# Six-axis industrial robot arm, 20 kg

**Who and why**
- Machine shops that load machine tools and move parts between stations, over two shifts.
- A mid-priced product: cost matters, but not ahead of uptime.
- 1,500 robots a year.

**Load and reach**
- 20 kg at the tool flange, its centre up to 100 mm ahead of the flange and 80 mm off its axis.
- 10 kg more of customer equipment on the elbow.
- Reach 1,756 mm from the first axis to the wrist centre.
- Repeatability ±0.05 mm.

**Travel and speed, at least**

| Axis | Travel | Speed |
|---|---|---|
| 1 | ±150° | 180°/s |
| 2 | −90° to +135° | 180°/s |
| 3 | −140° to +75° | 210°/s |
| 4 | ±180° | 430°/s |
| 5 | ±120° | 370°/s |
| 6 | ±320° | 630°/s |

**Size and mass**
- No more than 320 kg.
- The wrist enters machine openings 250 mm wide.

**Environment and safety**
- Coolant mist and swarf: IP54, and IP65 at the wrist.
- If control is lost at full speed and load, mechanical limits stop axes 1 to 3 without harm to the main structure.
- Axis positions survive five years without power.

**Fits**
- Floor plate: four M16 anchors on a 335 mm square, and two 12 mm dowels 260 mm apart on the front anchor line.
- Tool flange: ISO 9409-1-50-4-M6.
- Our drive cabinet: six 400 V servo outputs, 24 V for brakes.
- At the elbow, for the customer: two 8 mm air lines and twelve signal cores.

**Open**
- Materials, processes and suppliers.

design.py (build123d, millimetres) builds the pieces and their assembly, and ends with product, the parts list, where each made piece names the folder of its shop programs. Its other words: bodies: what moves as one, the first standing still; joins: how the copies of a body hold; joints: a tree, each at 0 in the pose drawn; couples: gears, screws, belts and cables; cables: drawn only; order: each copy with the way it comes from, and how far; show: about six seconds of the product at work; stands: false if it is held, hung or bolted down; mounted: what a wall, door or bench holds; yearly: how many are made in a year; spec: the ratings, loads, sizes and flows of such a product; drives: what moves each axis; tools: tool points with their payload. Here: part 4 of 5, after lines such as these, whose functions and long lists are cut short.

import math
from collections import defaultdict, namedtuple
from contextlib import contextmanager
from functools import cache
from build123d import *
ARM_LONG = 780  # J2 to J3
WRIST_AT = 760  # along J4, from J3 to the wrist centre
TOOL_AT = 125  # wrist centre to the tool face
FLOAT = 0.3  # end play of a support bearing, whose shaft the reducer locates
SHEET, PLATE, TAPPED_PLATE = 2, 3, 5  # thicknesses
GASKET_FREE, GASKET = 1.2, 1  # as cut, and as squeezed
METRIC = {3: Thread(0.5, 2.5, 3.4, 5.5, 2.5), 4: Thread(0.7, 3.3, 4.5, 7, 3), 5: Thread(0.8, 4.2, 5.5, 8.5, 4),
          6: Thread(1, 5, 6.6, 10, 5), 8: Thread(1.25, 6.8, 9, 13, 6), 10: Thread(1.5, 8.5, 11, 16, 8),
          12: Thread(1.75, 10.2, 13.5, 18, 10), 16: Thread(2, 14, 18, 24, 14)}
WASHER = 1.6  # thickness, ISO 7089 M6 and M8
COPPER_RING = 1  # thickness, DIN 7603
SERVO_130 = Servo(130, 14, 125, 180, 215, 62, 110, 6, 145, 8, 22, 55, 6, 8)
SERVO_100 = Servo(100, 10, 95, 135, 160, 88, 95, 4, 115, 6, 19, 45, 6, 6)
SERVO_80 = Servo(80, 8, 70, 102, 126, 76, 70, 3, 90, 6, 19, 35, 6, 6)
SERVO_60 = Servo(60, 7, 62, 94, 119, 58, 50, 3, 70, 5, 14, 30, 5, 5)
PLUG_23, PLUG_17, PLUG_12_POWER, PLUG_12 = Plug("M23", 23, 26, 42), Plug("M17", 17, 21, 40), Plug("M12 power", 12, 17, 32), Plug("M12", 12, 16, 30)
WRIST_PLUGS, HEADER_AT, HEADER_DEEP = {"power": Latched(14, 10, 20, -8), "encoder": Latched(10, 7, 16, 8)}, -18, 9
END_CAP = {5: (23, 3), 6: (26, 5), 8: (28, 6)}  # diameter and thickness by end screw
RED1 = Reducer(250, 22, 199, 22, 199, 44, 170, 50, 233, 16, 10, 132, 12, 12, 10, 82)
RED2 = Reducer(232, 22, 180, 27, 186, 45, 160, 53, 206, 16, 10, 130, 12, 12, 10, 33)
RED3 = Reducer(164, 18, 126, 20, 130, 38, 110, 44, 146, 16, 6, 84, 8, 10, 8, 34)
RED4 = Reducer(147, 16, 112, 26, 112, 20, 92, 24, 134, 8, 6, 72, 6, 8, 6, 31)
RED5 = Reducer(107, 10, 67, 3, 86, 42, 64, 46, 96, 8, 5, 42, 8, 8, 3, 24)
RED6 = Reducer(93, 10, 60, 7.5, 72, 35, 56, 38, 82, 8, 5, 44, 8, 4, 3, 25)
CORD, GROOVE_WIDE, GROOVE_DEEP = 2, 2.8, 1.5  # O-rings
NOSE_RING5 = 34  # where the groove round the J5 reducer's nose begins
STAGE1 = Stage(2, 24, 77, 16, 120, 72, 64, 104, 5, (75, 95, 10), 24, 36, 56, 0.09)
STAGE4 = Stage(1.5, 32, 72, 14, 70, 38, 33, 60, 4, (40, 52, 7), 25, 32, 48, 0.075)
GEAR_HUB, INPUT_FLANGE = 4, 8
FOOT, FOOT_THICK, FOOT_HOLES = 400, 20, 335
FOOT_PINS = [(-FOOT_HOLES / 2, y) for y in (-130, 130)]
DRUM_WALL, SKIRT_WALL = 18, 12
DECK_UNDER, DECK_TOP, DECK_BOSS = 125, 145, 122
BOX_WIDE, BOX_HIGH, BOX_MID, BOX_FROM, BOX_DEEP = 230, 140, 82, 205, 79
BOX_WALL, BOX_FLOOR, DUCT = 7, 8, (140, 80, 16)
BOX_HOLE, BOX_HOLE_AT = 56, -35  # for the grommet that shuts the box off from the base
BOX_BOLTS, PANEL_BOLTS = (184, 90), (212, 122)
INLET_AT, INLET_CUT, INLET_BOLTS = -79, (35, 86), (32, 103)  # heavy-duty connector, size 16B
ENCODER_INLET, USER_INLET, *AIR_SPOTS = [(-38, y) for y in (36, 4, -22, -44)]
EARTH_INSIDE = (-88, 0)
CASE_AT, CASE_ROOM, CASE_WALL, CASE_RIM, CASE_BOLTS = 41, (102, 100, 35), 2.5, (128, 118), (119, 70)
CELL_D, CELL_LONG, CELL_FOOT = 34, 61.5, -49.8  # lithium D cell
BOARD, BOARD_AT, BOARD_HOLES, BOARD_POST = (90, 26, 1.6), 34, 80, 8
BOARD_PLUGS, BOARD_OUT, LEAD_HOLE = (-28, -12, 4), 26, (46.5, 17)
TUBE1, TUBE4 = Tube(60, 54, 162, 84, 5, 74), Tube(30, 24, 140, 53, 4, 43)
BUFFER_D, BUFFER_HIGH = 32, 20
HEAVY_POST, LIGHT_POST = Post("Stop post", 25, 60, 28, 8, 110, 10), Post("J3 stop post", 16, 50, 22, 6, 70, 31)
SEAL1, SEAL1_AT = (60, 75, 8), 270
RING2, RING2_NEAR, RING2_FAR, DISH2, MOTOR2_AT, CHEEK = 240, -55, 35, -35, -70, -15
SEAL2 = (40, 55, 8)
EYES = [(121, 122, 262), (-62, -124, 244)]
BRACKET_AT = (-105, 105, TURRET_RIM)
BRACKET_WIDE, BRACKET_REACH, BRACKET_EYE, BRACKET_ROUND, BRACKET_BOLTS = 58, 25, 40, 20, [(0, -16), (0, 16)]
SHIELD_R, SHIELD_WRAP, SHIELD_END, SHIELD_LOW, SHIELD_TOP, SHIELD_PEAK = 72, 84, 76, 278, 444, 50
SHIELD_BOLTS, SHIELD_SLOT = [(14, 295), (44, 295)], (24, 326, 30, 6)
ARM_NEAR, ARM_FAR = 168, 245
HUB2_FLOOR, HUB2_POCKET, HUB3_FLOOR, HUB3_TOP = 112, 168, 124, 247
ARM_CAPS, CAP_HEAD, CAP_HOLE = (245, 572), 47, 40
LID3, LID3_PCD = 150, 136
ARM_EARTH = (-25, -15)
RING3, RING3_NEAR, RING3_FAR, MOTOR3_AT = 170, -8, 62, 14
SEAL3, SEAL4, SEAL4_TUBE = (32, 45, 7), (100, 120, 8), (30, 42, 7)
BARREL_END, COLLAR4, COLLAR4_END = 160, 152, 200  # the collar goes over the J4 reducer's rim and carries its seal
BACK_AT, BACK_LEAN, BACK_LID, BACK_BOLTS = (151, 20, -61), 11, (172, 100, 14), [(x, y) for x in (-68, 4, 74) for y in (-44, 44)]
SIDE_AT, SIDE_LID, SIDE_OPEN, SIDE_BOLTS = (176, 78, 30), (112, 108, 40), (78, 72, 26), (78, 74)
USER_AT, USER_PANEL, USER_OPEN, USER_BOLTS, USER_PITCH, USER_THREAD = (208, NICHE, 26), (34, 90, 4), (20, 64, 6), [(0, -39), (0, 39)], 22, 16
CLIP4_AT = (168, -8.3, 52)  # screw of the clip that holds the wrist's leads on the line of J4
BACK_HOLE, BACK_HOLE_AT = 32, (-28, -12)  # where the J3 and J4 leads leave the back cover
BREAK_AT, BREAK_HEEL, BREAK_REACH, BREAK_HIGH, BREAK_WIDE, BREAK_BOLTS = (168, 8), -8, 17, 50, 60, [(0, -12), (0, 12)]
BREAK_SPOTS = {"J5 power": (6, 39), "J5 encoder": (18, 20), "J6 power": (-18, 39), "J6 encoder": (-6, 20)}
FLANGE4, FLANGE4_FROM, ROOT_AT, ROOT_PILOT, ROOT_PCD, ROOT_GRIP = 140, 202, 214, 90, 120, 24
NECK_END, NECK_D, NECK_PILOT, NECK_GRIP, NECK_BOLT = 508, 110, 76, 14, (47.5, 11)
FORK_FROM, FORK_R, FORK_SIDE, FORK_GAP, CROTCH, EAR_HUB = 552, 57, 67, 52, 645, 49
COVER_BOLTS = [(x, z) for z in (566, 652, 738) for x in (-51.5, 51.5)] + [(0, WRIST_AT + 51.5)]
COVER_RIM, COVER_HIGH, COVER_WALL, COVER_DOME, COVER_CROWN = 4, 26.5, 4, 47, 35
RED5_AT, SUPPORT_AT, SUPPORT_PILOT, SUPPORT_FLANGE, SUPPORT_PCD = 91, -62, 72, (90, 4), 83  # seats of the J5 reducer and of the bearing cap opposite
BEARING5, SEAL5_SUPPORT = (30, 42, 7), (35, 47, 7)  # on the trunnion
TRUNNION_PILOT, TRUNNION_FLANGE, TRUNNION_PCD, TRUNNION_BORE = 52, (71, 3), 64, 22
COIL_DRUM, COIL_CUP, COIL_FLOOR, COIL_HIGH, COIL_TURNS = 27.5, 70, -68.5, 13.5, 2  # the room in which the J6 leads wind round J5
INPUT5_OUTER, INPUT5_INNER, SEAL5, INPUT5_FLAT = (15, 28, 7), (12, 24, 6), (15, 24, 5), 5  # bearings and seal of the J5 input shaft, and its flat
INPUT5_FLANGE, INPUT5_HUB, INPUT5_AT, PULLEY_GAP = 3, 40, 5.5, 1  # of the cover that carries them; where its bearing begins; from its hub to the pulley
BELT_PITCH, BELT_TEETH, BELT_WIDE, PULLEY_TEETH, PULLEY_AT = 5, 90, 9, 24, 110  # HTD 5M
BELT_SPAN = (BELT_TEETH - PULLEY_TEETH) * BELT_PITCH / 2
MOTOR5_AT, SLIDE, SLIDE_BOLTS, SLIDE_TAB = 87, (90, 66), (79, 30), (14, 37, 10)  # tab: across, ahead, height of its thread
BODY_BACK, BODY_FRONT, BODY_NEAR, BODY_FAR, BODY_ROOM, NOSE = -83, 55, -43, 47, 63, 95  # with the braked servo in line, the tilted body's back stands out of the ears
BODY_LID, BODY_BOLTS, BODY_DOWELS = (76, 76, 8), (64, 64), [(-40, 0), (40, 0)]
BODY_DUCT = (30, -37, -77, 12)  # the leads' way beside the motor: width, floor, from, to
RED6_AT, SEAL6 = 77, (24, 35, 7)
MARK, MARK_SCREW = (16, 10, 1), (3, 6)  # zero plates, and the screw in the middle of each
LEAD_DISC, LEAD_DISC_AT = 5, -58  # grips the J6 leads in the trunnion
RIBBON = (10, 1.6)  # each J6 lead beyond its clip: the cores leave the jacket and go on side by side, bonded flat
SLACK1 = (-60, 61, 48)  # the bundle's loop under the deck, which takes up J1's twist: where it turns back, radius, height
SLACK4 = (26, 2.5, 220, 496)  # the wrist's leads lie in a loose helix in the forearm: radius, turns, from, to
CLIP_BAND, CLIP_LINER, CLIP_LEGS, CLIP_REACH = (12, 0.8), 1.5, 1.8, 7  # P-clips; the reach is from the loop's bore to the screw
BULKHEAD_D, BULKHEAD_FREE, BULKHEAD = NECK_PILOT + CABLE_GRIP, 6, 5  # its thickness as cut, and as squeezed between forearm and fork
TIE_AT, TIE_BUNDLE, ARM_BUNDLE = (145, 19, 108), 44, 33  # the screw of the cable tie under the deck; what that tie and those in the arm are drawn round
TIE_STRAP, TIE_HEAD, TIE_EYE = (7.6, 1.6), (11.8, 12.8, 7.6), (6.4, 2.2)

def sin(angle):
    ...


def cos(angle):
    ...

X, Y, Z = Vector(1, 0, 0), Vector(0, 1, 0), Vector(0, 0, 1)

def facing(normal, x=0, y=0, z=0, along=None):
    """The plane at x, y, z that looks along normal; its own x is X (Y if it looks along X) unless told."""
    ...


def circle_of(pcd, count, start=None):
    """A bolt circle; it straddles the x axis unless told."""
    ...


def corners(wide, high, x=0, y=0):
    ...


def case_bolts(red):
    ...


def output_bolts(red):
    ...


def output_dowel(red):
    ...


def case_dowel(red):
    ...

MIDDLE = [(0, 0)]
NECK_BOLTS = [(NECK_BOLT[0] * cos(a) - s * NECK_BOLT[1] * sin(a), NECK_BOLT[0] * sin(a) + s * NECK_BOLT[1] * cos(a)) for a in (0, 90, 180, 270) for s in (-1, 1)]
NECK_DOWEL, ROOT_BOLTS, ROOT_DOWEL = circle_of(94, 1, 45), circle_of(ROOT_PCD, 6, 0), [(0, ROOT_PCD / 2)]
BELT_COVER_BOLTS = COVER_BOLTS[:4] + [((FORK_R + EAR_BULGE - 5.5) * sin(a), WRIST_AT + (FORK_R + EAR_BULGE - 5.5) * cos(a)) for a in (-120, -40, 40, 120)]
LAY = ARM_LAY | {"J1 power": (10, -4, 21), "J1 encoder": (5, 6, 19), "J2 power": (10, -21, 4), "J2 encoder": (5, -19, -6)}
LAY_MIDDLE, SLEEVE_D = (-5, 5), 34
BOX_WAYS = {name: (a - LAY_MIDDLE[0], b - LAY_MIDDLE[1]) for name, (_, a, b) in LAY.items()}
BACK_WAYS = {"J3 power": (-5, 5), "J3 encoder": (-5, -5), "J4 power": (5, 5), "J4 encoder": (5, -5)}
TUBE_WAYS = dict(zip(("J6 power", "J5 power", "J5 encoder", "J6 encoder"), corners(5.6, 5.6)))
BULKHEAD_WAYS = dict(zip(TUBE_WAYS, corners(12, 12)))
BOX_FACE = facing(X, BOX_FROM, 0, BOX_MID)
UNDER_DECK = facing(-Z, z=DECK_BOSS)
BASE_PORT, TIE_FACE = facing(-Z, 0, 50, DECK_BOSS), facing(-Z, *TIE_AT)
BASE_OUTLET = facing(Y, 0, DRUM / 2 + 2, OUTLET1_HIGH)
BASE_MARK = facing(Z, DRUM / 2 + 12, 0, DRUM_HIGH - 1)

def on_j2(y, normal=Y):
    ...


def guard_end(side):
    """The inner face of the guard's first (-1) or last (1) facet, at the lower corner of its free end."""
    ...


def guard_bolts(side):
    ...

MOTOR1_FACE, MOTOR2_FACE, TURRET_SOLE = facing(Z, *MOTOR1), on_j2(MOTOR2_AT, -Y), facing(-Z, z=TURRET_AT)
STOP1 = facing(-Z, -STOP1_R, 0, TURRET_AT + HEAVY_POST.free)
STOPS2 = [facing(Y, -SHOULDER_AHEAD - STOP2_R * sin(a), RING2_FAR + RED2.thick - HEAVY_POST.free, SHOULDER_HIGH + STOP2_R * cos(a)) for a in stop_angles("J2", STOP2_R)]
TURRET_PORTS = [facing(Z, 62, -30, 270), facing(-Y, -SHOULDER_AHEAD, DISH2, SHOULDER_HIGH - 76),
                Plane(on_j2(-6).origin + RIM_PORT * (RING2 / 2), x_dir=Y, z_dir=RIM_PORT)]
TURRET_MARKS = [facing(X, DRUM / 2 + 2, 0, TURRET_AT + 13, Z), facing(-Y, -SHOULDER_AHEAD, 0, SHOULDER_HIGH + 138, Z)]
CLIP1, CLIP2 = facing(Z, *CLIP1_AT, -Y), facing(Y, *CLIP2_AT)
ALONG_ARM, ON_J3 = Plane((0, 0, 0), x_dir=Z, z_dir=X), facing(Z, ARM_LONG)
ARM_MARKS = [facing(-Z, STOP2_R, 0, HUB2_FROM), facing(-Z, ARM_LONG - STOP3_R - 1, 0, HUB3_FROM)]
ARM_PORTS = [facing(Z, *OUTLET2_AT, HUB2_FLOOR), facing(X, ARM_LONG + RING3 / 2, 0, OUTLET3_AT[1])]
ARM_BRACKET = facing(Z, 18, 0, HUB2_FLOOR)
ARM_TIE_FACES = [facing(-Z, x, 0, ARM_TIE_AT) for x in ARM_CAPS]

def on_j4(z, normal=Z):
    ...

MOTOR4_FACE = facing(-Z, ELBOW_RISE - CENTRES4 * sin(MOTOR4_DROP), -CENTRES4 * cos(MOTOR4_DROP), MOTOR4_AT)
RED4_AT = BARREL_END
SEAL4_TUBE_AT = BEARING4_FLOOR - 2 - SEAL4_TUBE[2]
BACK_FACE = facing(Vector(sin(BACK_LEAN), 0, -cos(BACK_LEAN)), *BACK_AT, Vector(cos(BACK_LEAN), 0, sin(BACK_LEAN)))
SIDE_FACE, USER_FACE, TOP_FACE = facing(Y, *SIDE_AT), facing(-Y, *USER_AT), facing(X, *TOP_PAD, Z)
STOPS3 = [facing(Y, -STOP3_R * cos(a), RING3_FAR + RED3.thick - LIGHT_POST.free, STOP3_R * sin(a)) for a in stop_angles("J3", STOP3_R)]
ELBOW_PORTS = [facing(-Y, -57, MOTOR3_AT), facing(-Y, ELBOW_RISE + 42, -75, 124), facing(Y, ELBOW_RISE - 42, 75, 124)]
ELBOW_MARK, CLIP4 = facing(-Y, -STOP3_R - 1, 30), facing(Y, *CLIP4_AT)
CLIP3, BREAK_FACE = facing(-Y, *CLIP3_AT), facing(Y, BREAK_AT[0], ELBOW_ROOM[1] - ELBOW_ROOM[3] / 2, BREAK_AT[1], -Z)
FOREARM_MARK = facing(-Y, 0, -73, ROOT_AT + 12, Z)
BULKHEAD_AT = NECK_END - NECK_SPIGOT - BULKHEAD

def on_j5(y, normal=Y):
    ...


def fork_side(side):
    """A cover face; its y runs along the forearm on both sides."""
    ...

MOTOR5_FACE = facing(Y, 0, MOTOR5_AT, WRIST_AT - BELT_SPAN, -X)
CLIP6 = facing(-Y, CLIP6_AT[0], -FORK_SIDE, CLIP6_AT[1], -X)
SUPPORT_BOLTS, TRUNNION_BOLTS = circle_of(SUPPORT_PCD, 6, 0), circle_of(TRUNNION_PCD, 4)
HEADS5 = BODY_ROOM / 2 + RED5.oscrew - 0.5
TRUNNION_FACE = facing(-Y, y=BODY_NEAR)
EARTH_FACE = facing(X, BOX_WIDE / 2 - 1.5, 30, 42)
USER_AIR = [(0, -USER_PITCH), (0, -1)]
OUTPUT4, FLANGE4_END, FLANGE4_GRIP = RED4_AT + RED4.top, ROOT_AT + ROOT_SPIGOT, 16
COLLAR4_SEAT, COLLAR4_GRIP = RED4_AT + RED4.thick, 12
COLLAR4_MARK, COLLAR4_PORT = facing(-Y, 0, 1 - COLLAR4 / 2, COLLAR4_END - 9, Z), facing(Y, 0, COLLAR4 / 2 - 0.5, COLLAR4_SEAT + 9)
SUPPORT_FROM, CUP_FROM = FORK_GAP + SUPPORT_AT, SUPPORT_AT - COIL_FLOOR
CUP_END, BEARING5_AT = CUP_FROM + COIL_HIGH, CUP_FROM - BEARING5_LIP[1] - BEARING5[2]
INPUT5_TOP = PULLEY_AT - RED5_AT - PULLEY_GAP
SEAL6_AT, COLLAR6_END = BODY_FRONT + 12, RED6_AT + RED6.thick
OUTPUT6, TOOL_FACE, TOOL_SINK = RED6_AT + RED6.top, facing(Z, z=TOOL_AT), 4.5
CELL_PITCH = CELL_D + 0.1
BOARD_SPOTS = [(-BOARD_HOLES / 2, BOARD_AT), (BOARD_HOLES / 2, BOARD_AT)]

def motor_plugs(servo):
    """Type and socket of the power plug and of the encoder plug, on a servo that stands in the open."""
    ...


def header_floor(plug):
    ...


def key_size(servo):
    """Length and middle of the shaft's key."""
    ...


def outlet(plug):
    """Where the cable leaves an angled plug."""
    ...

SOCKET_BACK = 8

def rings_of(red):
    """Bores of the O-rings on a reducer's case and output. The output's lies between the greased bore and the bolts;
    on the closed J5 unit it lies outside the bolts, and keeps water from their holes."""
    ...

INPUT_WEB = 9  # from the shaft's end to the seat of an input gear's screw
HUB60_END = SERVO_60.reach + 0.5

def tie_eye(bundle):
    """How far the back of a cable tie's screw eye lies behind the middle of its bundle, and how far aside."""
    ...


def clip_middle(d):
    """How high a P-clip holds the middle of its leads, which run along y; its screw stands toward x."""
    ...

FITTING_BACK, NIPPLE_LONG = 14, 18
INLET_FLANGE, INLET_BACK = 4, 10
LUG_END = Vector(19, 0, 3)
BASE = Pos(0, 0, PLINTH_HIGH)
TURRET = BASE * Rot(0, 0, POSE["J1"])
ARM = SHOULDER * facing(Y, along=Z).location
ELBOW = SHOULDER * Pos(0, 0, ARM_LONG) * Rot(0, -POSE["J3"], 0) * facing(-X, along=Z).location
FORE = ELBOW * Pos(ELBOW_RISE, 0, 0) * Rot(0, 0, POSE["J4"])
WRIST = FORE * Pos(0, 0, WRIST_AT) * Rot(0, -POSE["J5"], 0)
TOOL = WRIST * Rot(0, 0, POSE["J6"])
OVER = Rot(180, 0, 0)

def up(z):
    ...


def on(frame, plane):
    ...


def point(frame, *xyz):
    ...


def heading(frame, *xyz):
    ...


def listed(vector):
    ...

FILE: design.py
REDUCER1, REDUCER2, REDUCER3 = on(TURRET, TURRET_SOLE), on(TURRET, on_j2(RING2_FAR)), on(ELBOW, facing(Y, y=RING3_FAR))
REDUCER4, REDUCER5, REDUCER6 = on(ELBOW, on_j4(RED4_AT)), on(FORE, on_j5(RED5_AT, -Y)), WRIST * up(RED6_AT)
CARRIERS = {"J1": on(BASE, TURRET_SOLE), "J2": ARM * up(RING2_FAR), "J3": ARM * Pos(ARM_LONG, 0, RING3_FAR),
            "J4": FORE * up(RED4_AT), "J5": on(WRIST, facing(-Y, y=RED5_AT)), "J6": TOOL * up(RED6_AT)}
MOTORS = {"J1": on(TURRET, MOTOR1_FACE) * OVER, "J2": on(TURRET, MOTOR2_FACE) * OVER, "J3": on(ELBOW, facing(Y, y=MOTOR3_AT, along=Z)),
          "J4": on(ELBOW, MOTOR4_FACE) * Rot(0, 180, 0), "J5": on(FORE, MOTOR5_FACE) * Rot(0, 0, -90), "J6": WRIST * up(BODY_FRONT) * Rot(0, 0, -90)}
SERVOS = {"J1": SERVO_130, "J2": SERVO_130, "J3": SERVO_100, "J4": SERVO_80, "J5": SERVO_60, "J6": SERVO_60}
REDUCERS = {"J1": RED1, "J2": RED2, "J3": RED3, "J4": RED4, "J5": RED5, "J6": RED6}
INPUT5 = on(FORE, MOTOR5_FACE) * Pos(0, BELT_SPAN) * Rot(0, 0, -90)
BOX = on(BASE, BOX_FACE)
PANEL = BOX * up(BOX_DEEP + GASKET + TAPPED_PLATE)
BATTERY = PANEL * Pos(CASE_AT, 0, GASKET) * Rot(0, 0, 90)
USER = on(ELBOW, USER_FACE) * up(GASKET + TAPPED_PLATE)
BREAK, BARREL = on(ELBOW, BREAK_FACE), on(ELBOW, on_j4(0))
BOX_GROMMET, BACK_GROMMET = BOX * Pos(BOX_HOLE_AT, 0, BOX_FLOOR / 2), on(ELBOW, BACK_FACE) * Pos(*BACK_HOLE_AT, GASKET + PLATE / 2)
DISC, TRUNNION, SUPPORT = on(WRIST, facing(Y, y=LEAD_DISC_AT)), on(WRIST, TRUNNION_FACE), on(FORE, on_j5(SUPPORT_AT, -Y))


# ================================================================ the bundle's way
def run(body, frame, *marks):
    """Points of a cable's way in a frame, each with its direction."""
    return [(body, point(frame, *at), heading(frame, *way)) for at, way in marks]


def tie_on(face, bundle):
    """Where a tie lies whose eye is screwed to a face that looks down z; its bundle runs along x."""
    back, reach = tie_eye(bundle)
    return facing(-Y, *(face.origin - Y * reach - Z * back), -Z)


def slack_loop(y):
    """From the tie past the J1 tube and round in half a turn, to come back toward the tube on the line y."""
    x, radius, z = SLACK1
    turn = [(Vector(x - radius * sin(a), y - radius - radius * cos(a), z), (-cos(a), sin(a), 0)) for a in range(0, 181, 45)]
    return run("base", BASE, (((BASE.inverse() * TIE).position + turn[0][0]) / 2, (-1, -1, -0.15)), *turn)


# The cables are robot cables that bear 360 degrees a metre each way. Across J1 the bundle is free from the tie in the base to the
# turret's clips and grommet, across J2 from that grommet to the arm's first tie, across J3 from the second tie to the elbow's grommet;
# it is tied untwisted with each joint in the middle of its travel
TIE, ARM_TIES = on(BASE, tie_on(TIE_FACE, TIE_BUNDLE)), [tie_on(face, ARM_BUNDLE) for face in ARM_TIE_FACES]
UNDER_J1 = slack_loop(3)
TO_TURRET = (run("base", BOX_GROMMET, *[((-LAY_MIDDLE[0], -LAY_MIDDLE[1], z), -Z) for z in (7, -7)])
             + run("base", BASE, ((BASE.inverse() * TIE).position - Vector(0, *LAY_MIDDLE), -X)) + UNDER_J1 + run("base", BASE, ((-3, 3, 119), Z), ((-3, 3, 160), Z))
             + run("turret", TURRET, ((-3, 3, 288), Z)))
TO_SHOULDER = (TO_TURRET
               + run("turret", TURRET, ((-22, 3, 338), (-0.7, 0.1, 0.7)), ((-66, 30, 350), (-0.6, 0.8, -0.1)), ((-92, 75, 334), (-0.4, 0.9, -0.3)), ((-105, 122, 326), Y), ((-105, 140, 326), Y),
                     ((-105, 242, 326), Y), ((-161, 326, 388), (-0.67, 0, 0.74)))
               + run("lower arm", ARM, ((-34, 0, 242), -Z), ((-34, 0, 222), -Z)))
TO_ELBOW = (TO_SHOULDER
            + run("lower arm", ARM, ((-13, 0, 172), (1, 0, -1)), ((36, 0, 152), X), ((47, 0, 152), X), ((86, -2, 158), (1, -0.1, 0.3)), ((135, -13, 186), (1, -0.3, 0.7)),
                  *[(tie.origin + X * along, X) for tie, span in zip(ARM_TIES, ((-25, 10), (-10, 25))) for along in span],
                  ((722, 0, 196), X), ((763, 0, 213), (1, 0, 1)), ((ARM_LONG, 0, 254), Z))
            + run("elbow", ELBOW, ((22, 317, 3), (0.9, 1, 0.15)), ((86, 344, 17), (1, 0, 0.25)), ((168, 268, 42), (0.1, -1, 0.1))))
INTO_ELBOW = TO_ELBOW + run("elbow", ELBOW, ((172, 165, 44), (0.05, -1, -0.1)), ((176, 90, 30), -Y), ((176, 74, 30), -Y))
SLEEVED = INTO_ELBOW[len(TO_TURRET) + 4:-1]


def sections(route):
    """The bundle's section at each point, looking back along it; it has half a turn of lay on its way into the loop under J1, and none elsewhere."""
    side, last = Y, -X
    for body, at, way in route:
        side, last = (side - (last + way) * (side.dot(way) / (1 + last.dot(way)))).normalized(), way
        if (body, at, way) in UNDER_J1[:2]:
            side = side.rotate(Axis((0, 0, 0), way), 90)
        yield body, Plane(at, x_dir=side, z_dir=-way)


# ================================================================ where each copy goes, in the order of assembly
# Cap screws are class 12.9. All screws but those of earth and board go in with medium threadlocker, plugs and fittings with thread sealant;
# the faces of box on base, of J6 adapter on tilting body and of end cap on J6 hub take liquid gasket. These and the grease aren't drawn
PLACES, BODIES, JOINS, ORDER, OUTLETS, CLIPPED = defaultdict(list), defaultdict(list), [], [], {}, {}


def copy_of(piece, body, place):
    PLACES[piece].append(place)
    BODIES[body].append(name := f"{piece}-{len(PLACES[piece])}")
    return name


def step(names, way, travel):
    ORDER.append({"put": names, "from": listed(way), "travel": travel})
    return names


def by_way_of(frame, *moves):
    """What was fitted last comes round a corner: these further moves in the frame take it outside."""
    first = Vector(ORDER[-1].pop("from")) * ORDER[-1].pop("travel")
    ORDER[-1]["path"] = [listed(first), *(listed(point(frame, *move) - frame.position) for move in moves)]


def fit(piece, body, frame, spots=MIDDLE, way=(0, 0, 1), travel=40, join=None):
    """Puts a copy at each spot of the frame, coming from way in that frame; join is (kind, the copy that it is joined to)."""
    names = [copy_of(piece, body, frame * Pos(x, y)) for x, y in spots]
    JOINS.extend([name, join[1], join[0]] for name in names if join)
    return step(names, heading(frame, *way), travel)


def screws(d, long, body, frame, spots=MIDDLE, kind="Cap screw"):
    return fit(f"{kind} M{d}x{long}", body, frame, spots, travel=long + 1)


def pocketed(d, long, body, frame, spots):
    """Screws that are laid into a pocket from the side, each on a hardened washer, and then driven."""
    for x, y in spots:
        side = (X * x if abs(x) > abs(y) else Y * y).normalized()
        fit(f"Hard washer M{d}", body, frame * up(-WASHER), [(x, y)], side, 30)
        fit(f"Cap screw M{d}x{long}", body, frame, [(x, y)], travel=long + 0.5)
        by_way_of(frame, side * 30)


@contextmanager
def bench(name, way, travel):
    """What is fitted within is built aside first, and then goes in as one."""
    first = len(ORDER)
    yield
    ORDER[first:] = [{"group": name, "steps": ORDER[first:]}]
    step([f"@{name}"], way, travel)


BEHIND = (0, 0, -1)


def dowel(d, body, frame, spots, into):
    # An m6 pin is only a light drive fit in H7: the two blind holes keep it in
    fit(f"Dowel {d}", body, frame * up(-d), spots, join=("press", into))


def o_ring(bore, body, face):
    """In its groove under the frame's z = 0."""
    fit(f"O-ring {bore}", body, face * up(-GROOVE_DEEP / 2))


def reducer(joint, case, case_body, output_body, third=None):
    """A reducer as it is sold, with its O-rings and the dowel of its output."""
    red, carrier = REDUCERS[joint], CARRIERS[joint]
    parts = [copy_of(f"{joint} reducer case", case_body, case), copy_of(f"{joint} reducer output", output_body, carrier)]
    step(parts + ([copy_of(f"{joint} reducer input", *third)] if third else []), heading(case, 0, 0, 1), 60)
    dowel(red.dowel, output_body, carrier * up(red.top), output_dowel(red), parts[1])
    if red is RED5:
        fit(f"O-ring {red.nose - 2 * GROOVE_DEEP:g}", case_body, case * up(NOSE_RING5 + GROOVE_WIDE / 2))
    o_ring(rings_of(red)[0], case_body, case * OVER)
    o_ring(rings_of(red)[1], output_body, carrier * up(red.top))


def bearing(name, frame, inner, outer, travel=30):
    """inner and outer: the body of each ring, and the copy that it is pressed to."""
    rings = [copy_of(f"{name} {ring} ring", body, frame) for ring, (body, _) in (("inner", inner), ("outer", outer))]
    JOINS.extend([ring, seat, "press"] for ring, (_, seat) in zip(rings, (inner, outer)) if seat)
    step(rings, heading(frame, 0, 0, 1), travel)


def centre_gear(joint, case):
    frame, body = case * OVER * up(REDUCERS[joint].back + 2 + INPUT_FLANGE), f"{joint} centre gear"
    fit(body, body, frame)
    return frame


def gear_screws(joint, stage, frame):
    screws(stage.screw, 20, f"{joint} centre gear", frame * up(GEAR_HUB + stage.wide - stage.screw - 2), circle_of(stage.pcd, 6))


def gear_bearing(joint, stage, frame, housing):
    bearing(f"{joint} gear bearing", frame * up(stage.journal), (f"{joint} centre gear", f"{joint} centre gear-1"), (housing, None))


def meshing(motor, gear, stage):
    """The motor's frame, turned so that the pinion's teeth stand in the gaps of the centre gear."""
    to_pinion, to_gear = (gear.inverse() * motor).position, (motor.inverse() * gear).position
    phase = math.degrees(math.atan2(to_pinion.Y, to_pinion.X)) * stage.large / 360
    return motor * Rot(0, 0, math.degrees(math.atan2(to_gear.Y, to_gear.X)) + (0.5 - phase) % 1 * 360 / stage.small)

def key(servo, body, shaft):
    long, middle = key_size(servo)
    fit(f"Key {servo.key}x{long}", body, on(shaft, facing(X, servo.shaft / 2 - servo.key / 2 - 0.5, 0, middle, Z)), travel=10)


def motor(joint, body, shaft=None):
    """A servo as it is sold, with its key."""
    servo, frame = SERVOS[joint], MOTORS[joint]
    parts = [copy_of(f"Servo {servo.side} {part}", body, frame) for part in ("stator", "brake", "encoder")]
    step([*parts, copy_of(f"Servo {servo.side} rotor", f"{joint} rotor", shaft or frame)], heading(frame, *BEHIND), 60)
    key(servo, f"{joint} rotor", shaft or frame)


def motor_ring(joint, body):
    servo = SERVOS[joint]
    o_ring(servo.pilot - 2 * CORD - 1, body, MOTORS[joint] * up(servo.boss) * OVER)


def end_screw(servo, body, face, long, sealed=False):
    """On a hub that runs in a lip seal, the cap shuts the keyway to the grease, and a copper ring the screw's hole"""
    seat = face * up(END_CAP[servo.tip][1])
    fit(f"End cap M{servo.tip}", body, face)
    if sealed:
        fit(f"Sealing ring M{servo.tip}", body, seat)
        seat = seat * up(COPPER_RING)
    screws(servo.tip, long, body, seat, kind="Button screw")


def input_gear(joint, long, travel):
    """The copper ring keeps grease from creeping along the screw and keyway, past the lip seal."""
    servo, body = SERVOS[joint], f"{joint} rotor"
    seat = MOTORS[joint] * up(servo.reach + INPUT_WEB)
    fit(f"{joint} reducer input", body, MOTORS[joint], travel=60)
    fit(f"Sealing ring M{servo.tip}", body, seat, travel=travel)
    fit(f"Cap screw M{servo.tip}x{long}", body, seat * up(COPPER_RING), travel=travel)


def motor_screws(joint, body, long):
    servo = SERVOS[joint]
    screws(servo.screw, long, body, MOTORS[joint] * OVER * up(servo.plate), circle_of(servo.pcd, 4))


def plug_in(name, plug, body, frame):
    fit(f"Plug {plug.name}", body, frame, travel=plug.thread / 2 + 1)
    OUTLETS[name] = run(body, frame, (outlet(plug), -X))


def plugs(joint, body, turns):
    for use, (plug, at), turn in zip(("power", "encoder"), motor_plugs(SERVOS[joint]), turns):
        plug_in(f"{joint} {use}", plug, body, on(MOTORS[joint], at) * Rot(0, 0, turn))


def wrist_plugs(joint, body, encoder):
    """They go on the servo's back."""
    frame = MOTORS[joint]
    for use, plug in WRIST_PLUGS.items():
        fit(f"Wrist {use} plug", body, place := on(frame, header_floor(plug)), travel=HEADER_DEEP + 1, join=("snap", encoder))
        by_way_of(frame, Z * (-30 if joint == "J6" else -50), Y * 80)
        OUTLETS[f"{joint} {use}"] = run(body, place, ((0, 0, plug.long), -Z))


def p_clip(d, body, face, *further):
    """Its screw stands at the face's origin. Gives the frame of its loop."""
    loop = face * Pos(-d / 2 - CLIP_REACH, 0)
    step([copy_of(f"P-clip {d} {part}", body, loop) for part in ("band", "liner")], heading(face, 0, 0, 1), 15)
    by_way_of(face, *further)
    screws(5, 10, body, face * up(CLIP_LEGS), kind="Button screw")
    return loop


def clip(joint, body, face, way, *further):
    """A P-clip round the two leads of a servo, which pass it along (1) or against (-1) the face's y."""
    power, encoder = (LAY[f"{joint} {use}"][0] for use in ("power", "encoder"))
    loop = p_clip(d := power + encoder - 1, body, face, *further)
    for use, x in (("power", encoder / 2), ("encoder", -power / 2)):
        CLIPPED[f"{joint} {use}"] = run(body, loop, *[((x, way * y, clip_middle(d)), Y * way) for y in (-5, 5)])


def buffer(post, body, face):
    """The rubber is stretched over the post's head into its neck."""
    top = face * up(post.free + BUFFER_HIGH)
    with bench(f"stop {len(PLACES['Stop buffer']) + 1}", heading(face, 0, 0, 1), post.deep + post.free + 5):
        fit(post.name, body, top * OVER)
        fit("Stop buffer", body, face * up(post.free))
    screws(post.screw, post.long, body, top * up(-post.sink))


def grommet(piece, body, face, panel):
    """In a plate that lies on the face, turned to the lay of the bundle."""
    at = point(face, 0, 0, PLATE / 2)
    lay = min((plane for _, plane in sections(INTO_ELBOW)), key=lambda plane: (plane.origin - at).length)
    fit(piece, body, Plane(at, lay.x_dir, lay.z_dir).location, way=(0, 0, lay.z_dir.dot(heading(face, 0, 0, 1))), join=("snap", panel))


def earth_screw(name, body, face, long):
    for piece, z in (("Washer M8", 0), ("Earth lug", 1.6), ("Spring washer M8", 2.6)):
        fit(piece, body, face * up(z))
    screws(8, long, body, face * up(4.6), kind="Earth screw")
    OUTLETS[name] = run(body, face * up(WASHER), (LUG_END, -X))


def guide_bush(body, face, panel):
    """In a plate that lies on the face; the bundle turns and slides in it."""
    fit("Guide bush", body, face * up(PLATE), join=("snap", panel))


def bracket(name, body, frame, grips):
    eye = on(frame, facing(X, BRACKET_REACH - PLATE, 0, BRACKET_EYE))
    with bench(name, heading(frame, 0, 0, 1), 90):
        plate, = fit("Harness bracket", body, frame)
        if grips:
            grommet("Harness grommet", body, eye, plate)
        else:
            guide_bush(body, eye, plate)
    screws(6, 12, body, frame * up(PLATE), BRACKET_BOLTS)


def grease_plugs(body, frame, ports):
    for port in ports:
        fit("Grease plug", body, on(frame, port), travel=12)


def zero_plates(body, frame, marks, casting):
    for mark in marks:
        fit("Zero plate", body, on(frame, mark), travel=5, join=("glue", casting))
        screws(*MARK_SCREW, body, on(frame, mark) * up(MARK[2]), kind="Zero plate screw")


# ---------------------------------------------------------------- J1
fit("Base", "base", BASE)
with bench("J1 reducer", Z, 150):
    reducer("J1", REDUCER1, "turret", "base", ("J1 centre gear", REDUCER1))
    GEAR1 = centre_gear("J1", REDUCER1)
    gear_screws("J1", STAGE1, GEAR1)
    gear_bearing("J1", STAGE1, GEAR1, "turret")  # the anvil backs the sun gear's sleeve through the carrier's bore
    PINION1 = meshing(MOTORS["J1"], GEAR1, STAGE1)
screws(RED1.oscrew, 45, "base", on(BASE, UNDER_DECK), output_bolts(RED1))
o_ring(TUBE1.d, "base", on(BASE, UNDER_DECK))
fit("J1 cable tube", "base", BASE * up(DECK_BOSS), way=BEHIND, travel=290)
screws(4, 12, "base", on(BASE, UNDER_DECK) * up(TUBE1.thick), circle_of(TUBE1.pcd, 4))
grease_plugs("base", BASE, [BASE_OUTLET])
with bench("turret", Z, 120):
    fit("Turret", "turret", TURRET)
    buffer(HEAVY_POST, "turret", on(TURRET, STOP1))
screws(RED1.screw, 40, "turret", REDUCER1 * up(RED1.thick), case_bolts(RED1))
HOSE_ENDS = [on(BASE, BASE_PORT), on(BASE, BASE_OUTLET) * OVER * up(DRUM_WALL + 0.5)]
for end in HOSE_ENDS:
    fit("Hose fitting", "base", end, travel=12)
fit("Cable tie", "base", TIE, way=(1, 0, 0), travel=120)
screws(6, 12, "base", on(BASE, TIE_FACE) * up(TIE_EYE[1]))
fit("J1 tube seal", "turret", TURRET * up(SEAL1_AT + SEAL1[2]) * OVER, way=BEHIND, join=("press", "Turret-1"))
fit("J1 tube bush", "base", BASE * up(DECK_BOSS + TUBE1.long) * OVER, way=BEHIND, join=("press", "J1 cable tube-1"))
for eye in EYES:
    fit("Lifting eye", "turret", TURRET * Pos(*eye) * Rot(0, 0, -45), travel=28)
    ORDER[-1] |= {"lead": METRIC[16].pitch, "at": listed(point(TURRET, *eye))}
grease_plugs("turret", TURRET, TURRET_PORTS)
clip("J1", "turret", on(TURRET, CLIP1), 1)
clip("J2", "turret", on(TURRET, CLIP2), -1)
motor_ring("J1", "turret")
with bench("J1 motor", Z, 100):
    motor("J1", "turret", PINION1)
    fit("J1 pinion", "J1 rotor", PINION1, travel=60)
    end_screw(SERVO_130, "J1 rotor", PINION1 * up(STAGE1.end), 20)
motor_screws("J1", "turret", 30)
plugs("J1", "turret", (-60, -60))
bracket("turret bracket", "turret", on(TURRET, facing(Z, *BRACKET_AT, Y)), grips=True)

# ---------------------------------------------------------------- J2
fit("J2 input seal", "turret", MOTORS["J2"] * up(18 - SEAL2[2]), way=BEHIND, join=("press", "Turret-1"))
with bench("J2 reducer", heading(REDUCER2, 0, 0, 1), 60):
    reducer("J2", REDUCER2, "turret", "lower arm")
screws(RED2.screw, 40, "turret", REDUCER2 * up(RED2.thick), case_bolts(RED2))
motor_ring("J2", "turret")
with bench("J2 motor", heading(MOTORS["J2"], *BEHIND), 170):
    motor("J2", "turret")
    input_gear("J2", 25, 120)
motor_screws("J2", "turret", 30)
plugs("J2", "turret", (0, 90))
for stop in STOPS2:
    buffer(HEAVY_POST, "turret", on(TURRET, stop))
fit("Lower arm", "lower arm", ARM, travel=80)
screws(RED2.oscrew, 45, "lower arm", ARM * up(HUB2_FLOOR), output_bolts(RED2))
grease_plugs("lower arm", ARM, ARM_PORTS)
earth_screw("arm earth", "lower arm", ARM * Pos(*ARM_EARTH, HUB2_FLOOR) * Rot(0, 0, 90), 16)
bracket("arm bracket", "lower arm", on(ARM, ARM_BRACKET), grips=False)
for tie, face in zip(ARM_TIES, ARM_TIE_FACES):  # they are drawn down the hollow with the bundle, and screwed on through the capped openings
    step([copy_of("Arm cable tie", "lower arm", on(ARM, tie))], heading(ARM, *BEHIND), 5)
    by_way_of(ARM, X * (ARM_LONG - tie.origin.X), Z * 90)
    fit("Cap screw M6x10", "lower arm", on(ARM, face) * up(TIE_EYE[1]), travel=80)
fit("Arm cap", "lower arm", ARM * up(ARM_NEAR + 1) * OVER, [(x, 0) for x in ARM_CAPS], join=("snap", "Lower arm-1"))
zero_plates("lower arm", ARM, ARM_MARKS, "Lower arm-1")

# ---------------------------------------------------------------- J3 and J4
with bench("elbow", heading(ELBOW, 0, -1, 0), 60):
    fit("Elbow housing", "elbow", ELBOW)
    grease_plugs("elbow", ELBOW, ELBOW_PORTS)
    fit("J4 tube seal", "elbow", on(ELBOW, on_j4(SEAL4_TUBE_AT)), travel=130, join=("press", "Elbow housing-1"))
    with bench("J4 reducer", heading(ELBOW, 0, 0, 1), 130):
        reducer("J4", REDUCER4, "elbow", "forearm", ("J4 centre gear", REDUCER4))
        dowel(RED4.dowel, "elbow", REDUCER4 * OVER, case_dowel(RED4), "J4 reducer case-1")
        with bench("J4 centre gear", heading(REDUCER4, *BEHIND), 40):  # the bearing is pressed on to the loose gear, and the screws pass outside it
            GEAR4 = centre_gear("J4", REDUCER4)
            gear_bearing("J4", STAGE4, GEAR4, "elbow")
        gear_screws("J4", STAGE4, GEAR4)
        PINION4 = meshing(MOTORS["J4"], GEAR4, STAGE4)
    dowel(RED4.dowel, "elbow", REDUCER4 * up(RED4.thick), case_dowel(RED4), "J4 reducer case-1")
    o_ring(RED4.nose, "elbow", REDUCER4 * up(RED4.thick + GROOVE_DEEP))
    with bench("J4 collar", heading(ELBOW, 0, 0, 1), 40):
        fit("J4 collar", "elbow", BARREL)
        fit("J4 output seal", "elbow", BARREL * up(COLLAR4_END - 1) * OVER, way=BEHIND, join=("press", "J4 collar-1"))
        grease_plugs("elbow", BARREL, [COLLAR4_PORT])
    screws(RED4.screw, 40, "elbow", BARREL * up(COLLAR4_SEAT + COLLAR4_GRIP), case_bolts(RED4))
    with bench("J4 output flange", heading(FORE, 0, 0, 1), 40):
        fit("J4 output flange", "forearm", FORE)
        dowel(6, "forearm", FORE * up(ROOT_AT), ROOT_DOWEL, "J4 output flange-1")
    screws(RED4.oscrew, 30, "forearm", FORE * up(OUTPUT4 + FLANGE4_GRIP), output_bolts(RED4))
    o_ring(TUBE4.d, "forearm", FORE * up(FLANGE4_END))
    with bench("J4 tube", heading(FORE, 0, 0, 1), 150):
        fit("J4 cable tube", "forearm", FORE * up(FLANGE4_END) * OVER)
        fit("J4 tube bush", "forearm", FORE * up(FLANGE4_END - TUBE4.long), way=BEHIND, join=("press", "J4 cable tube-1"))
    screws(4, 12, "forearm", FORE * up(FLANGE4_END + TUBE4.thick), circle_of(TUBE4.pcd, 4))
    motor_ring("J4", "elbow")
    with bench("J4 motor", heading(ELBOW, *BEHIND), 220):
        motor("J4", "elbow", PINION4)
        fit("J4 pinion", "J4 rotor", PINION4)
        end_screw(SERVO_80, "J4 rotor", PINION4 * up(STAGE4.end), 30)
    motor_screws("J4", "elbow", 20)
    fit("J3 input seal", "elbow", MOTORS["J3"] * up(15 - SEAL3[2]), way=BEHIND, join=("press", "Elbow housing-1"))
    with bench("J3 reducer", heading(REDUCER3, 0, 0, 1), 60):
        reducer("J3", REDUCER3, "elbow", "lower arm")
    screws(RED3.screw, 30, "elbow", REDUCER3 * up(RED3.thick), case_bolts(RED3))
    motor_ring("J3", "elbow")
    with bench("J3 motor", heading(MOTORS["J3"], *BEHIND), 220):
        motor("J3", "elbow")
        input_gear("J3", 20, 70)
    motor_screws("J3", "elbow", 20)
    for stop in STOPS3:
        buffer(LIGHT_POST, "elbow", on(ELBOW, stop))
screws(RED3.oscrew, 35, "lower arm", on(ARM, ON_J3) * up(HUB3_FLOOR), output_bolts(RED3))
o_ring(ROOT_PILOT, "forearm", FORE * up(ROOT_AT + GROOVE_DEEP))
fit("Forearm", "forearm", FORE)
pocketed(8, 35, "forearm", FORE * up(ROOT_AT + ROOT_GRIP), ROOT_BOLTS)
dowel(6, "forearm", FORE * up(NECK_END), NECK_DOWEL, "Forearm-1")
fit("Wrist bulkhead", "forearm", FORE * up(BULKHEAD_AT - (BULKHEAD_FREE - BULKHEAD) / 2))

# ---------------------------------------------------------------- J5 and J6
SLIDE_AT = on(FORE, MOTOR5_FACE)
TENSIONER = on(SLIDE_AT, facing(-Y, SLIDE_TAB[0], SLIDE_TAB[1] - PLATE, SLIDE_TAB[2], Z))
PULLEYS = [("J5 rotor", MOTORS["J5"], "Motor pulley"), ("J5 input", INPUT5, "Reducer pulley")]
with bench("wrist", heading(FORE, 0, 0, 1), 40):
    fit("Wrist fork", "forearm", FORE)
    with bench("tilting body", heading(FORE, 0, 0, 1), 160):
        fit("Wrist body", "wrist", WRIST)
        dowel(4, "wrist", WRIST * up(BODY_FRONT), BODY_DOWELS, "Wrist body-1")
    with bench("J5 reducer", heading(FORE, 0, 1, 0), 70):
        reducer("J5", REDUCER5, "forearm", "wrist", ("J5 input", INPUT5))
        bearing("J5 pilot bearing", REDUCER5 * up(RED5.top - FLOAT - INPUT5_INNER[2]), ("J5 input", "J5 reducer input-1"), ("wrist", None))
        bearing("J5 input bearing", REDUCER5 * OVER * up(INPUT5_AT), ("J5 input", "J5 reducer input-1"), ("forearm", None))
    with bench("J5 input cover", heading(FORE, 0, 1, 0), 30):
        fit("J5 input cover", "forearm", REDUCER5 * OVER)
        fit("J5 input seal", "forearm", REDUCER5 * up(-INPUT5_TOP), way=BEHIND, join=("press", "J5 input cover-1"))
    screws(RED5.screw, 25, "forearm", REDUCER5 * OVER * up(INPUT5_FLANGE), case_bolts(RED5))
    fit(f"Cap screw M{RED5.oscrew}x16", "wrist", on(WRIST, facing(-Y, y=HEADS5)), output_bolts(RED5), travel=26)  # the driver reaches them through the trunnion's seat
    by_way_of(WRIST, Z * 100)
    o_ring(TRUNNION_PILOT, "wrist", TRUNNION)
    fit("J5 trunnion", "wrist", TRUNNION)
    screws(4, 10, "wrist", TRUNNION * up(TRUNNION_FLANGE[1]), TRUNNION_BOLTS)
    fit("Wrist lead disc", "wrist", DISC, way=BEHIND, join=("press", "J5 trunnion-1"))
    o_ring(SUPPORT_PILOT, "forearm", SUPPORT)
    with bench("J5 bearing cap", heading(SUPPORT, 0, 0, 1), 40):  # its play in the pilot lets it centre on the trunnion
        fit("J5 bearing cap", "forearm", SUPPORT)
        bearing("J5 support bearing", SUPPORT * up(BEARING5_AT + BEARING5[2]) * OVER, ("wrist", None), ("forearm", "J5 bearing cap-1"))
        fit("J5 support seal", "forearm", SUPPORT * up(SUPPORT_FROM + SEAL5_SUPPORT[2]) * OVER, join=("press", "J5 bearing cap-1"))
    screws(3, 10, "forearm", SUPPORT * up(SUPPORT_FLANGE[1]), SUPPORT_BOLTS)
    with bench("J6 drive", heading(WRIST, 0, 0, 1), 140):
        fit("J6 adapter", "wrist", WRIST)
        fit("J6 input seal", "wrist", WRIST * up(SEAL6_AT - SEAL6[2]), way=BEHIND, join=("press", "J6 adapter-1"))
        with bench("J6 motor", heading(WRIST, *BEHIND), 40):
            motor("J6", "wrist")
        motor_screws("J6", "wrist", 16)
    with bench("J6 reducer", heading(WRIST, 0, 0, 1), 40):
        reducer("J6", REDUCER6, "wrist", "flange", ("J6 rotor", MOTORS["J6"]))
    screws(RED6.screw, 45, "wrist", REDUCER6 * up(RED6.thick), case_bolts(RED6))
    end_screw(SERVO_60, "J6 rotor", MOTORS["J6"] * up(HUB60_END), 12, sealed=True)
    fit("Tool flange", "flange", TOOL)
    screws(RED6.oscrew, 12, "flange", TOOL * up(TOOL_AT - TOOL_SINK), output_bolts(RED6))
    with bench("J5 drive", heading(FORE, 0, 1, 0), 150):
        motor("J5", "forearm")
        fit("J5 motor plate", "forearm", SLIDE_AT)
        motor_screws("J5", "forearm", 16)
        fit("Nut M5", "forearm", SLIDE_AT * up(PLATE), circle_of(SERVO_60.pcd, 4))
        fit("Nut M4", "forearm", TENSIONER, way=(1, 0, 0))
        fit("Tension bolt", "forearm", TENSIONER * up(18), travel=31)
    fit("Washer M4", "forearm", SLIDE_AT * up(PLATE), corners(*SLIDE_BOLTS))
    screws(4, 12, "forearm", SLIDE_AT * up(PLATE + 0.8), corners(*SLIDE_BOLTS))
    with bench("belt and pulleys", heading(FORE, 0, 1, 0), 40):
        for body, shaft, piece in PULLEYS:
            fit(piece, body, shaft * up(PULLEY_AT - MOTOR5_AT))
        ORDER.append({"put": [copy_of("Timing belt", "forearm", SLIDE_AT * up(PULLEY_AT - MOTOR5_AT + 2))], "in_place": "wound"})
    for body, shaft, _ in PULLEYS:
        end_screw(SERVO_60, body, shaft * up(HUB60_END), 12)
pocketed(6, 25, "forearm", FORE * up(NECK_END - NECK_GRIP) * OVER, NECK_BOLTS)

# ---------------------------------------------------------------- harness and covers
# The harness comes tested, in two lengths. The plugs of the first, from the connector panel to the elbow, pass the J1 tube and the empty
# eyes one at a time; the slit rubbers and bushes are then closed round the cables and pushed home. The second is drawn from the plug plate
# through the J4 tube, the bulkhead and the trunnion with its crimped contacts bare, which then latch into the wrist plugs' housings.
# Here each rubber goes in with the piece that holds it
wrist_plugs("J6", "wrist", "Servo 60 encoder-1")
wrist_plugs("J5", "forearm", "Servo 60 encoder-2")
clip("J6", "forearm", on(FORE, CLIP6), -1)
# For its plugs and lid the body is tilted a quarter turn, out of the fork; here they come from the side
fit("Lid gasket", "wrist", WRIST * up(BODY_BACK) * OVER, way=(1, 0, 0), travel=100)
fit("Wrist lid", "wrist", WRIST * up(BODY_BACK - GASKET) * OVER, way=(1, 0, 0), travel=100)
screws(3, 10, "wrist", WRIST * up(BODY_BACK - GASKET - SHEET) * OVER, corners(*BODY_BOLTS))
by_way_of(WRIST, X * 100)
for side, name, bolts in ((1, "Belt", BELT_COVER_BOLTS), (-1, "Wrist", COVER_BOLTS)):
    fit(f"{name} gasket", "forearm", on(FORE, fork_side(side)))
    fit(f"{name} cover", "forearm", on(FORE, fork_side(side)) * up(GASKET))
    screws(4, 12, "forearm", on(FORE, fork_side(side)) * up(GASKET + COVER_RIM), bolts)
p_clip(12, "elbow", on(ELBOW, CLIP4), (16, 20, 0), Z * 90)
BREAK_PLUGS = {name: (PLUG_12_POWER if name.endswith("power") else PLUG_12, on(BREAK, facing(X, BREAK_REACH, *spot, Z))) for name, spot in BREAK_SPOTS.items()}
with bench("plug plate", heading(ELBOW, *BEHIND), 120):
    fit("Plug plate", "elbow", BREAK)
    for plug, face in BREAK_PLUGS.values():
        fit(f"Socket {plug.name}", "elbow", face * OVER * up(PLATE), travel=12)
screws(5, 10, "elbow", BREAK * up(PLATE), BREAK_BOLTS, "Button screw")
for name, (plug, face) in BREAK_PLUGS.items():
    plug_in(f"{name} break", plug, "elbow", face)
plugs("J3", "elbow", (-60, -75))
plugs("J4", "elbow", (140, 165))
clip("J3", "elbow", on(ELBOW, CLIP3), 1, Y * -50)
fit("User gasket", "elbow", on(ELBOW, USER_FACE))
fit("User panel", "elbow", USER * up(-TAPPED_PLATE))
screws(4, 12, "elbow", USER, USER_BOLTS)
fit("User socket", "elbow", USER, [(0, USER_PITCH)])
fit("Air fitting", "elbow", USER, USER_AIR)
plug_in("user", PLUG_12, "elbow", USER * Pos(0, USER_PITCH, -FITTING_BACK) * OVER * Rot(0, 0, 160))
by_way_of(ELBOW, Y * 20, (-12, 0, -8), Y * 90)
fit("Elbow gasket", "elbow", on(ELBOW, BACK_FACE))
fit("Elbow back cover", "elbow", on(ELBOW, BACK_FACE) * up(GASKET))
fit("Back grommet", "elbow", BACK_GROMMET, join=("snap", "Elbow back cover-1"))
screws(4, 12, "elbow", on(ELBOW, BACK_FACE) * up(GASKET + PLATE), BACK_BOLTS)
SIDE_COVER, ARM_LID = on(ELBOW, SIDE_FACE) * up(GASKET), on(ARM, ON_J3) * up(HUB3_TOP)
fit("Side gasket", "elbow", on(ELBOW, SIDE_FACE))
grommet("Elbow grommet", "elbow", SIDE_COVER, *fit("Elbow side cover", "elbow", SIDE_COVER))
screws(4, 12, "elbow", SIDE_COVER * up(PLATE), corners(*SIDE_BOLTS))
guide_bush("lower arm", ARM_LID, *fit("Arm lid", "lower arm", ARM_LID))
screws(5, 12, "lower arm", ARM_LID * up(PLATE), circle_of(LID3_PCD, 4))
fit("Cable shield", "turret", TURRET, way=(5, -3, 1), travel=36)
by_way_of(TURRET, Z * 240)
screws(5, 10, "turret", on(TURRET, facing(-Y, y=-SHIELD_R - SHEET)), SHIELD_BOLTS, "Button screw")
fit("Turret guard", "turret", TURRET, way=(1, 0, 0), travel=170)
for end in (-1, 1):
    screws(5, 10, "turret", on(TURRET, guard_end(end)) * up(SHEET), guard_bolts(end), "Button screw")
# The zero plates only lead the hand to the mastering holes and keyways; they are bonded in line while the pin or key stands in these
zero_plates("base", BASE, [BASE_MARK], "Base-1")

zero_plates("turret", TURRET, TURRET_MARKS, "Turret-1")
zero_plates("elbow", ELBOW, [ELBOW_MARK], "Elbow housing-1")
zero_plates("elbow", BARREL, [COLLAR4_MARK], "J4 collar-1")
zero_plates("forearm", FORE, [FOREARM_MARK], "Forearm-1")

# ---------------------------------------------------------------- connector box and batteries
BOARD_PLACE = BATTERY * Pos(0, BOARD_AT, BOARD_POST - CASE_ROOM[2])
CELLS = [on(BATTERY, facing(Y, k * CELL_PITCH, CELL_FOOT, CELL_D / 2 - CASE_ROOM[2])) for k in (-1, 0, 1)]
fit("Connector box", "base", BOX)
screws(6, 20, "base", BOX * up(BOX_FLOOR), corners(*BOX_BOLTS))
fit("Box grommet", "base", BOX_GROMMET, travel=90, join=("snap", "Connector box-1"))
earth_screw("base earth", "base", BOX * Pos(*EARTH_INSIDE, BOX_FLOOR) * Rot(0, 0, 90), 25)
earth_screw("cabinet earth", "base", on(BOX, EARTH_FACE) * Rot(0, 0, 90), 16)
fit("Panel gasket", "base", BOX * up(BOX_DEEP))
fit("Connector panel", "base", PANEL * up(-TAPPED_PLATE))
screws(6, 16, "base", PANEL, corners(*PANEL_BOLTS))
for piece, spots in (("Air fitting", AIR_SPOTS), ("User inlet", [USER_INLET]), ("Encoder inlet", [ENCODER_INLET])):
    fit(piece, "base", PANEL, spots)
step([copy_of(f"Inlet {part}", "base", PANEL * Pos(INLET_AT, 0)) for part in ("housing", "insert")], X, 30)
screws(4, 10, "base", PANEL * Pos(INLET_AT, 0, INLET_FLANGE), corners(*INLET_BOLTS))
fit("Battery gasket", "base", BATTERY * up(-GASKET))
fit("Battery case", "base", BATTERY, travel=50)
fit("Lead grommet", "base", BATTERY * Pos(*LEAD_HOLE, -CASE_ROOM[2] - CASE_WALL), join=("snap", "Battery case-1"))
fit("Battery board", "base", BOARD_PLACE)
fit("Board screw", "base", BATTERY * up(BOARD_POST - CASE_ROOM[2] + BOARD[2]), BOARD_SPOTS)
for cell in CELLS:
    fit("Lithium cell", "base", cell, way=(0, -1, 0))
fit("Battery cover gasket", "base", BATTERY * up(CASE_WALL))
with bench("battery cover", X, 30):
    fit("Battery cover", "base", BATTERY * up(CASE_WALL + GASKET))
    fit("Battery pad", "base", BATTERY * Pos(0, CELL_FOOT + CELL_LONG / 2, CASE_WALL + GASKET) * OVER, join=("glue", "Battery cover-1"))
screws(4, 12, "base", BATTERY * up(CASE_WALL + GASKET + SHEET), corners(*CASE_BOLTS))

# ---------------------------------------------------------------- plinth: last, as the bolts under the deck are driven from below
with bench("plinth", -Z, 40):
    fit("Plinth", "base", BASE)
    dowel(12, "base", BASE, FOOT_PINS, "Plinth-1")
for x, y in corners(FOOT_HOLES, FOOT_HOLES):  # they come in over the foot from the side, under the arm
    fit("Cap screw M16x40", "base", BASE * up(FOOT_THICK - 2), [(x, y)], travel=50)
    by_way_of(BASE, Y * math.copysign(100, y))

# ================================================================ cables
def bundled(route, name):
    return [(body, plane.from_local_coords(LAY[name][1:]), -plane.z_dir) for body, plane in sections(route)]


def through_back(name):
    x, y = BACK_WAYS[name]
    return run("elbow", ELBOW, ((154 + y / 2, 42 - y, 25 - 2 * x), (-1, -0.4, -0.35)), ((136 + x, 41 - y, -16), (-0.1, -0.1, -1))) + run("elbow", BACK_GROMMET, *[((x, y, z), Z) for z in (-5, 5)])


def slack_spot(along):
    """The middle of the wrist's leads in the forearm, from 0 at the tube to 1 at the bulkhead."""
    radius, turns, start, end = SLACK4
    out = radius * (1 - abs(2 * along - 1) ** 3) ** 2
    return Vector(out * cos(360 * turns * along), out * sin(360 * turns * along), start + (end - start) * along)


def through_bulkhead(name):
    """From the socket on the plug plate, through the clip, the J4 tube and the forearm."""
    x, y = TUBE_WAYS[name]
    helix = [(slack_spot(k / 16) + Vector(x, y), slack_spot(k / 16 + 0.01) - slack_spot(k / 16 - 0.01)) for k in range(2, 14)]
    start, (entry, leave) = point(BARREL.inverse() * BREAK_PLUGS[name][1], 0, 0, -PLATE - SOCKET_BACK), (Vector(x, y, CLIP4_AT[2] + z) for z in (-7, 7))
    chord = (entry - start).normalized()
    return (run("elbow", BARREL, (start, Z), ((start + entry) / 2, chord * 2 * chord.Z - Z), (entry, Z), (leave, Z))
            + run("forearm", FORE, ((x, y, SLACK4[2]), Z), *helix, *[((*BULKHEAD_WAYS[name], BULKHEAD_AT + z), Z) for z in (-2, BULKHEAD + 1)]))


def to_wrist_clip(name, x, y):
    """Behind the J5 servo to the clip."""
    return run("forearm", FORE, ((x - 9, y, 546), (0.25, -0.55, 1)), ((x, -56, 592), (0, -0.7, 1)), ((x, -FORK_SIDE - 7, 640), Z)) + CLIPPED[name]


def coiled(name, layer):
    """A J6 ribbon, the inner (-1) or the outer (1) of the two: from the clip in a clock spring round the drum, which opens and closes
    as the body tilts; folded once inside the drum; through the trunnion, and along the duct to the servo's back."""
    off, level, aside = layer * RIBBON[1] / 2, COIL_FLOOR - 1 - RIBBON[0] / 2, WRIST_PLUGS[name.split()[1]].aside
    outer, inner, sweep = COIL_CUP / 2 - 2.6, COIL_DRUM / 2 + 2.6, 360 * COIL_TURNS - 35
    closing, spiral = math.log(inner / outer) / math.radians(sweep), []
    for a in (*range(0, sweep - 30, 45), sweep):
        out, round_about = Vector(cos(a), 0, sin(a)), Vector(-sin(a), 0, cos(a))
        spiral.append((out * (outer * (inner / outer) ** (a / sweep) + off) + Y * level, round_about + out * closing))
    duct, back = BODY_DUCT[1] + 3.5 + off, BODY_FRONT - SERVO_60.end
    return (CLIPPED[name][-1:] + run("forearm", FORE * up(WRIST_AT), ((outer + off, level, -30), Z), *spiral[:-1])
            + run("wrist", WRIST, spiral[-1], ((8, level, off), -X), ((0, level + 8, off), Y), ((0, BODY_DUCT[1] - 3, off), Y), ((0, duct, -6.5), -Z), ((aside, duct, back + 2), -Z)))


def user_port(spot):
    return run("elbow", USER, ((*spot, -FITTING_BACK), Z))


# Where each cable leaves the bundle, and its own way from there
BRANCHES = {
    "J1 power": (TO_TURRET, run("turret", TURRET, ((27.5, 0, 311), X + Z), ((50, 1, 320.3), X)) + CLIPPED["J1 power"] + run("turret", TURRET, ((112, 6, 334), (0.7, 0.2, 0.7)), ((125, 28, 388), (0, 0.5, 0.85)))),
    "J1 encoder": (TO_TURRET, run("turret", TURRET, ((25.5, 9, 311), X + Z), ((48, 9, 320.3), X)) + CLIPPED["J1 encoder"] + run("turret", TURRET, ((101, 12, 332), (0.6, 0.15, 0.8)), ((106, 42, 430), (0, 0.4, 0.9)))),
    "J2 power": (TO_TURRET, CLIPPED["J2 power"] + run("turret", TURRET, ((-2, -46, 416), (0, -0.15, 1)), ((-32, -98, 472), (-0.5, -0.85, 0.2)), ((-76, -160, 480), (-0.5, -0.85, 0)))),
    "J2 encoder": (TO_TURRET, CLIPPED["J2 encoder"] + run("turret", TURRET, ((-13, -44, 420), (-0.1, -0.15, 1)), ((-46, -96, 486), (-0.5, -0.85, 0.3)), ((-102, -195, 506), (-0.35, -1, 0.2)), ((-114, -250, 520), (-0.1, -1, 0)))),
    "J3 power": (INTO_ELBOW, through_back("J3 power") + run("elbow", ELBOW, ((105, -8, -108), (-0.5, -0.85, 0))) + CLIPPED["J3 power"] + run("elbow", ELBOW, ((80, -48, 30), (-0.2, -0.2, 1)), ((55, -72, 76), (-0.75, -0.55, 0.35)))),
    "J3 encoder": (INTO_ELBOW, through_back("J3 encoder") + run("elbow", ELBOW, ((99, -2, -116), (-0.5, -0.85, 0))) + CLIPPED["J3 encoder"] + run("elbow", ELBOW, ((70, -58, 20), (-0.15, -0.5, 0.85)), ((48, -112, 66), (-0.65, -0.7, 0.3)))),
    "J4 power": (INTO_ELBOW, through_back("J4 power") + run("elbow", ELBOW, ((105, -16, -119), (-0.55, -0.85, 0)), ((70, -55, -60), (0, -0.25, 1)))),
    "J4 encoder": (INTO_ELBOW, through_back("J4 encoder") + run("elbow", ELBOW, ((108, -14, -127), (-0.5, -0.85, 0)), ((79, -64, -74), (-0.1, -0.4, 1)))),
    "J5 power": (INTO_ELBOW, through_bulkhead("J5 power") + run("forearm", FORE, ((8, -38, 562), Z))),
    "J5 encoder": (INTO_ELBOW, through_bulkhead("J5 encoder") + run("forearm", FORE, ((-8, -36.5, 562), Z))),
    "J6 power": (INTO_ELBOW, through_bulkhead("J6 power") + to_wrist_clip("J6 power", 28, -24)),
    "J6 encoder": (INTO_ELBOW, through_bulkhead("J6 encoder") + to_wrist_clip("J6 encoder", 35, -20)),
    "air 1": (INTO_ELBOW, user_port(USER_AIR[0])),
    "air 2": (INTO_ELBOW, user_port(USER_AIR[1])),
    "user": (INTO_ELBOW, run("elbow", ELBOW, ((179, 22, 41), -Y))),
    "arm earth": (TO_SHOULDER, run("lower arm", ARM, ((ARM_EARTH[0], 24, 140), -Z))),
}


def cable(d, way_of, finish="black rubber"):
    return {"d": d, "finish": finish, "through": [[body, listed(at), listed(way)] for body, at, way in way_of]}


def on_panel(name):
    """Where a cable or tube begins, behind the connector panel."""
    a, b = BOX_WAYS[name]
    if name.startswith("air") or name == "user":
        return (*{"air 1": AIR_SPOTS[0], "air 2": AIR_SPOTS[1], "user": USER_INLET}[name], -FITTING_BACK)
    if name.endswith("encoder"):
        return ENCODER_INLET[0] + a / 2, ENCODER_INLET[1] + b / 2, -FITTING_BACK
    return INLET_AT + 4 + 0.55 * a, 1.5 * b, -INLET_BACK
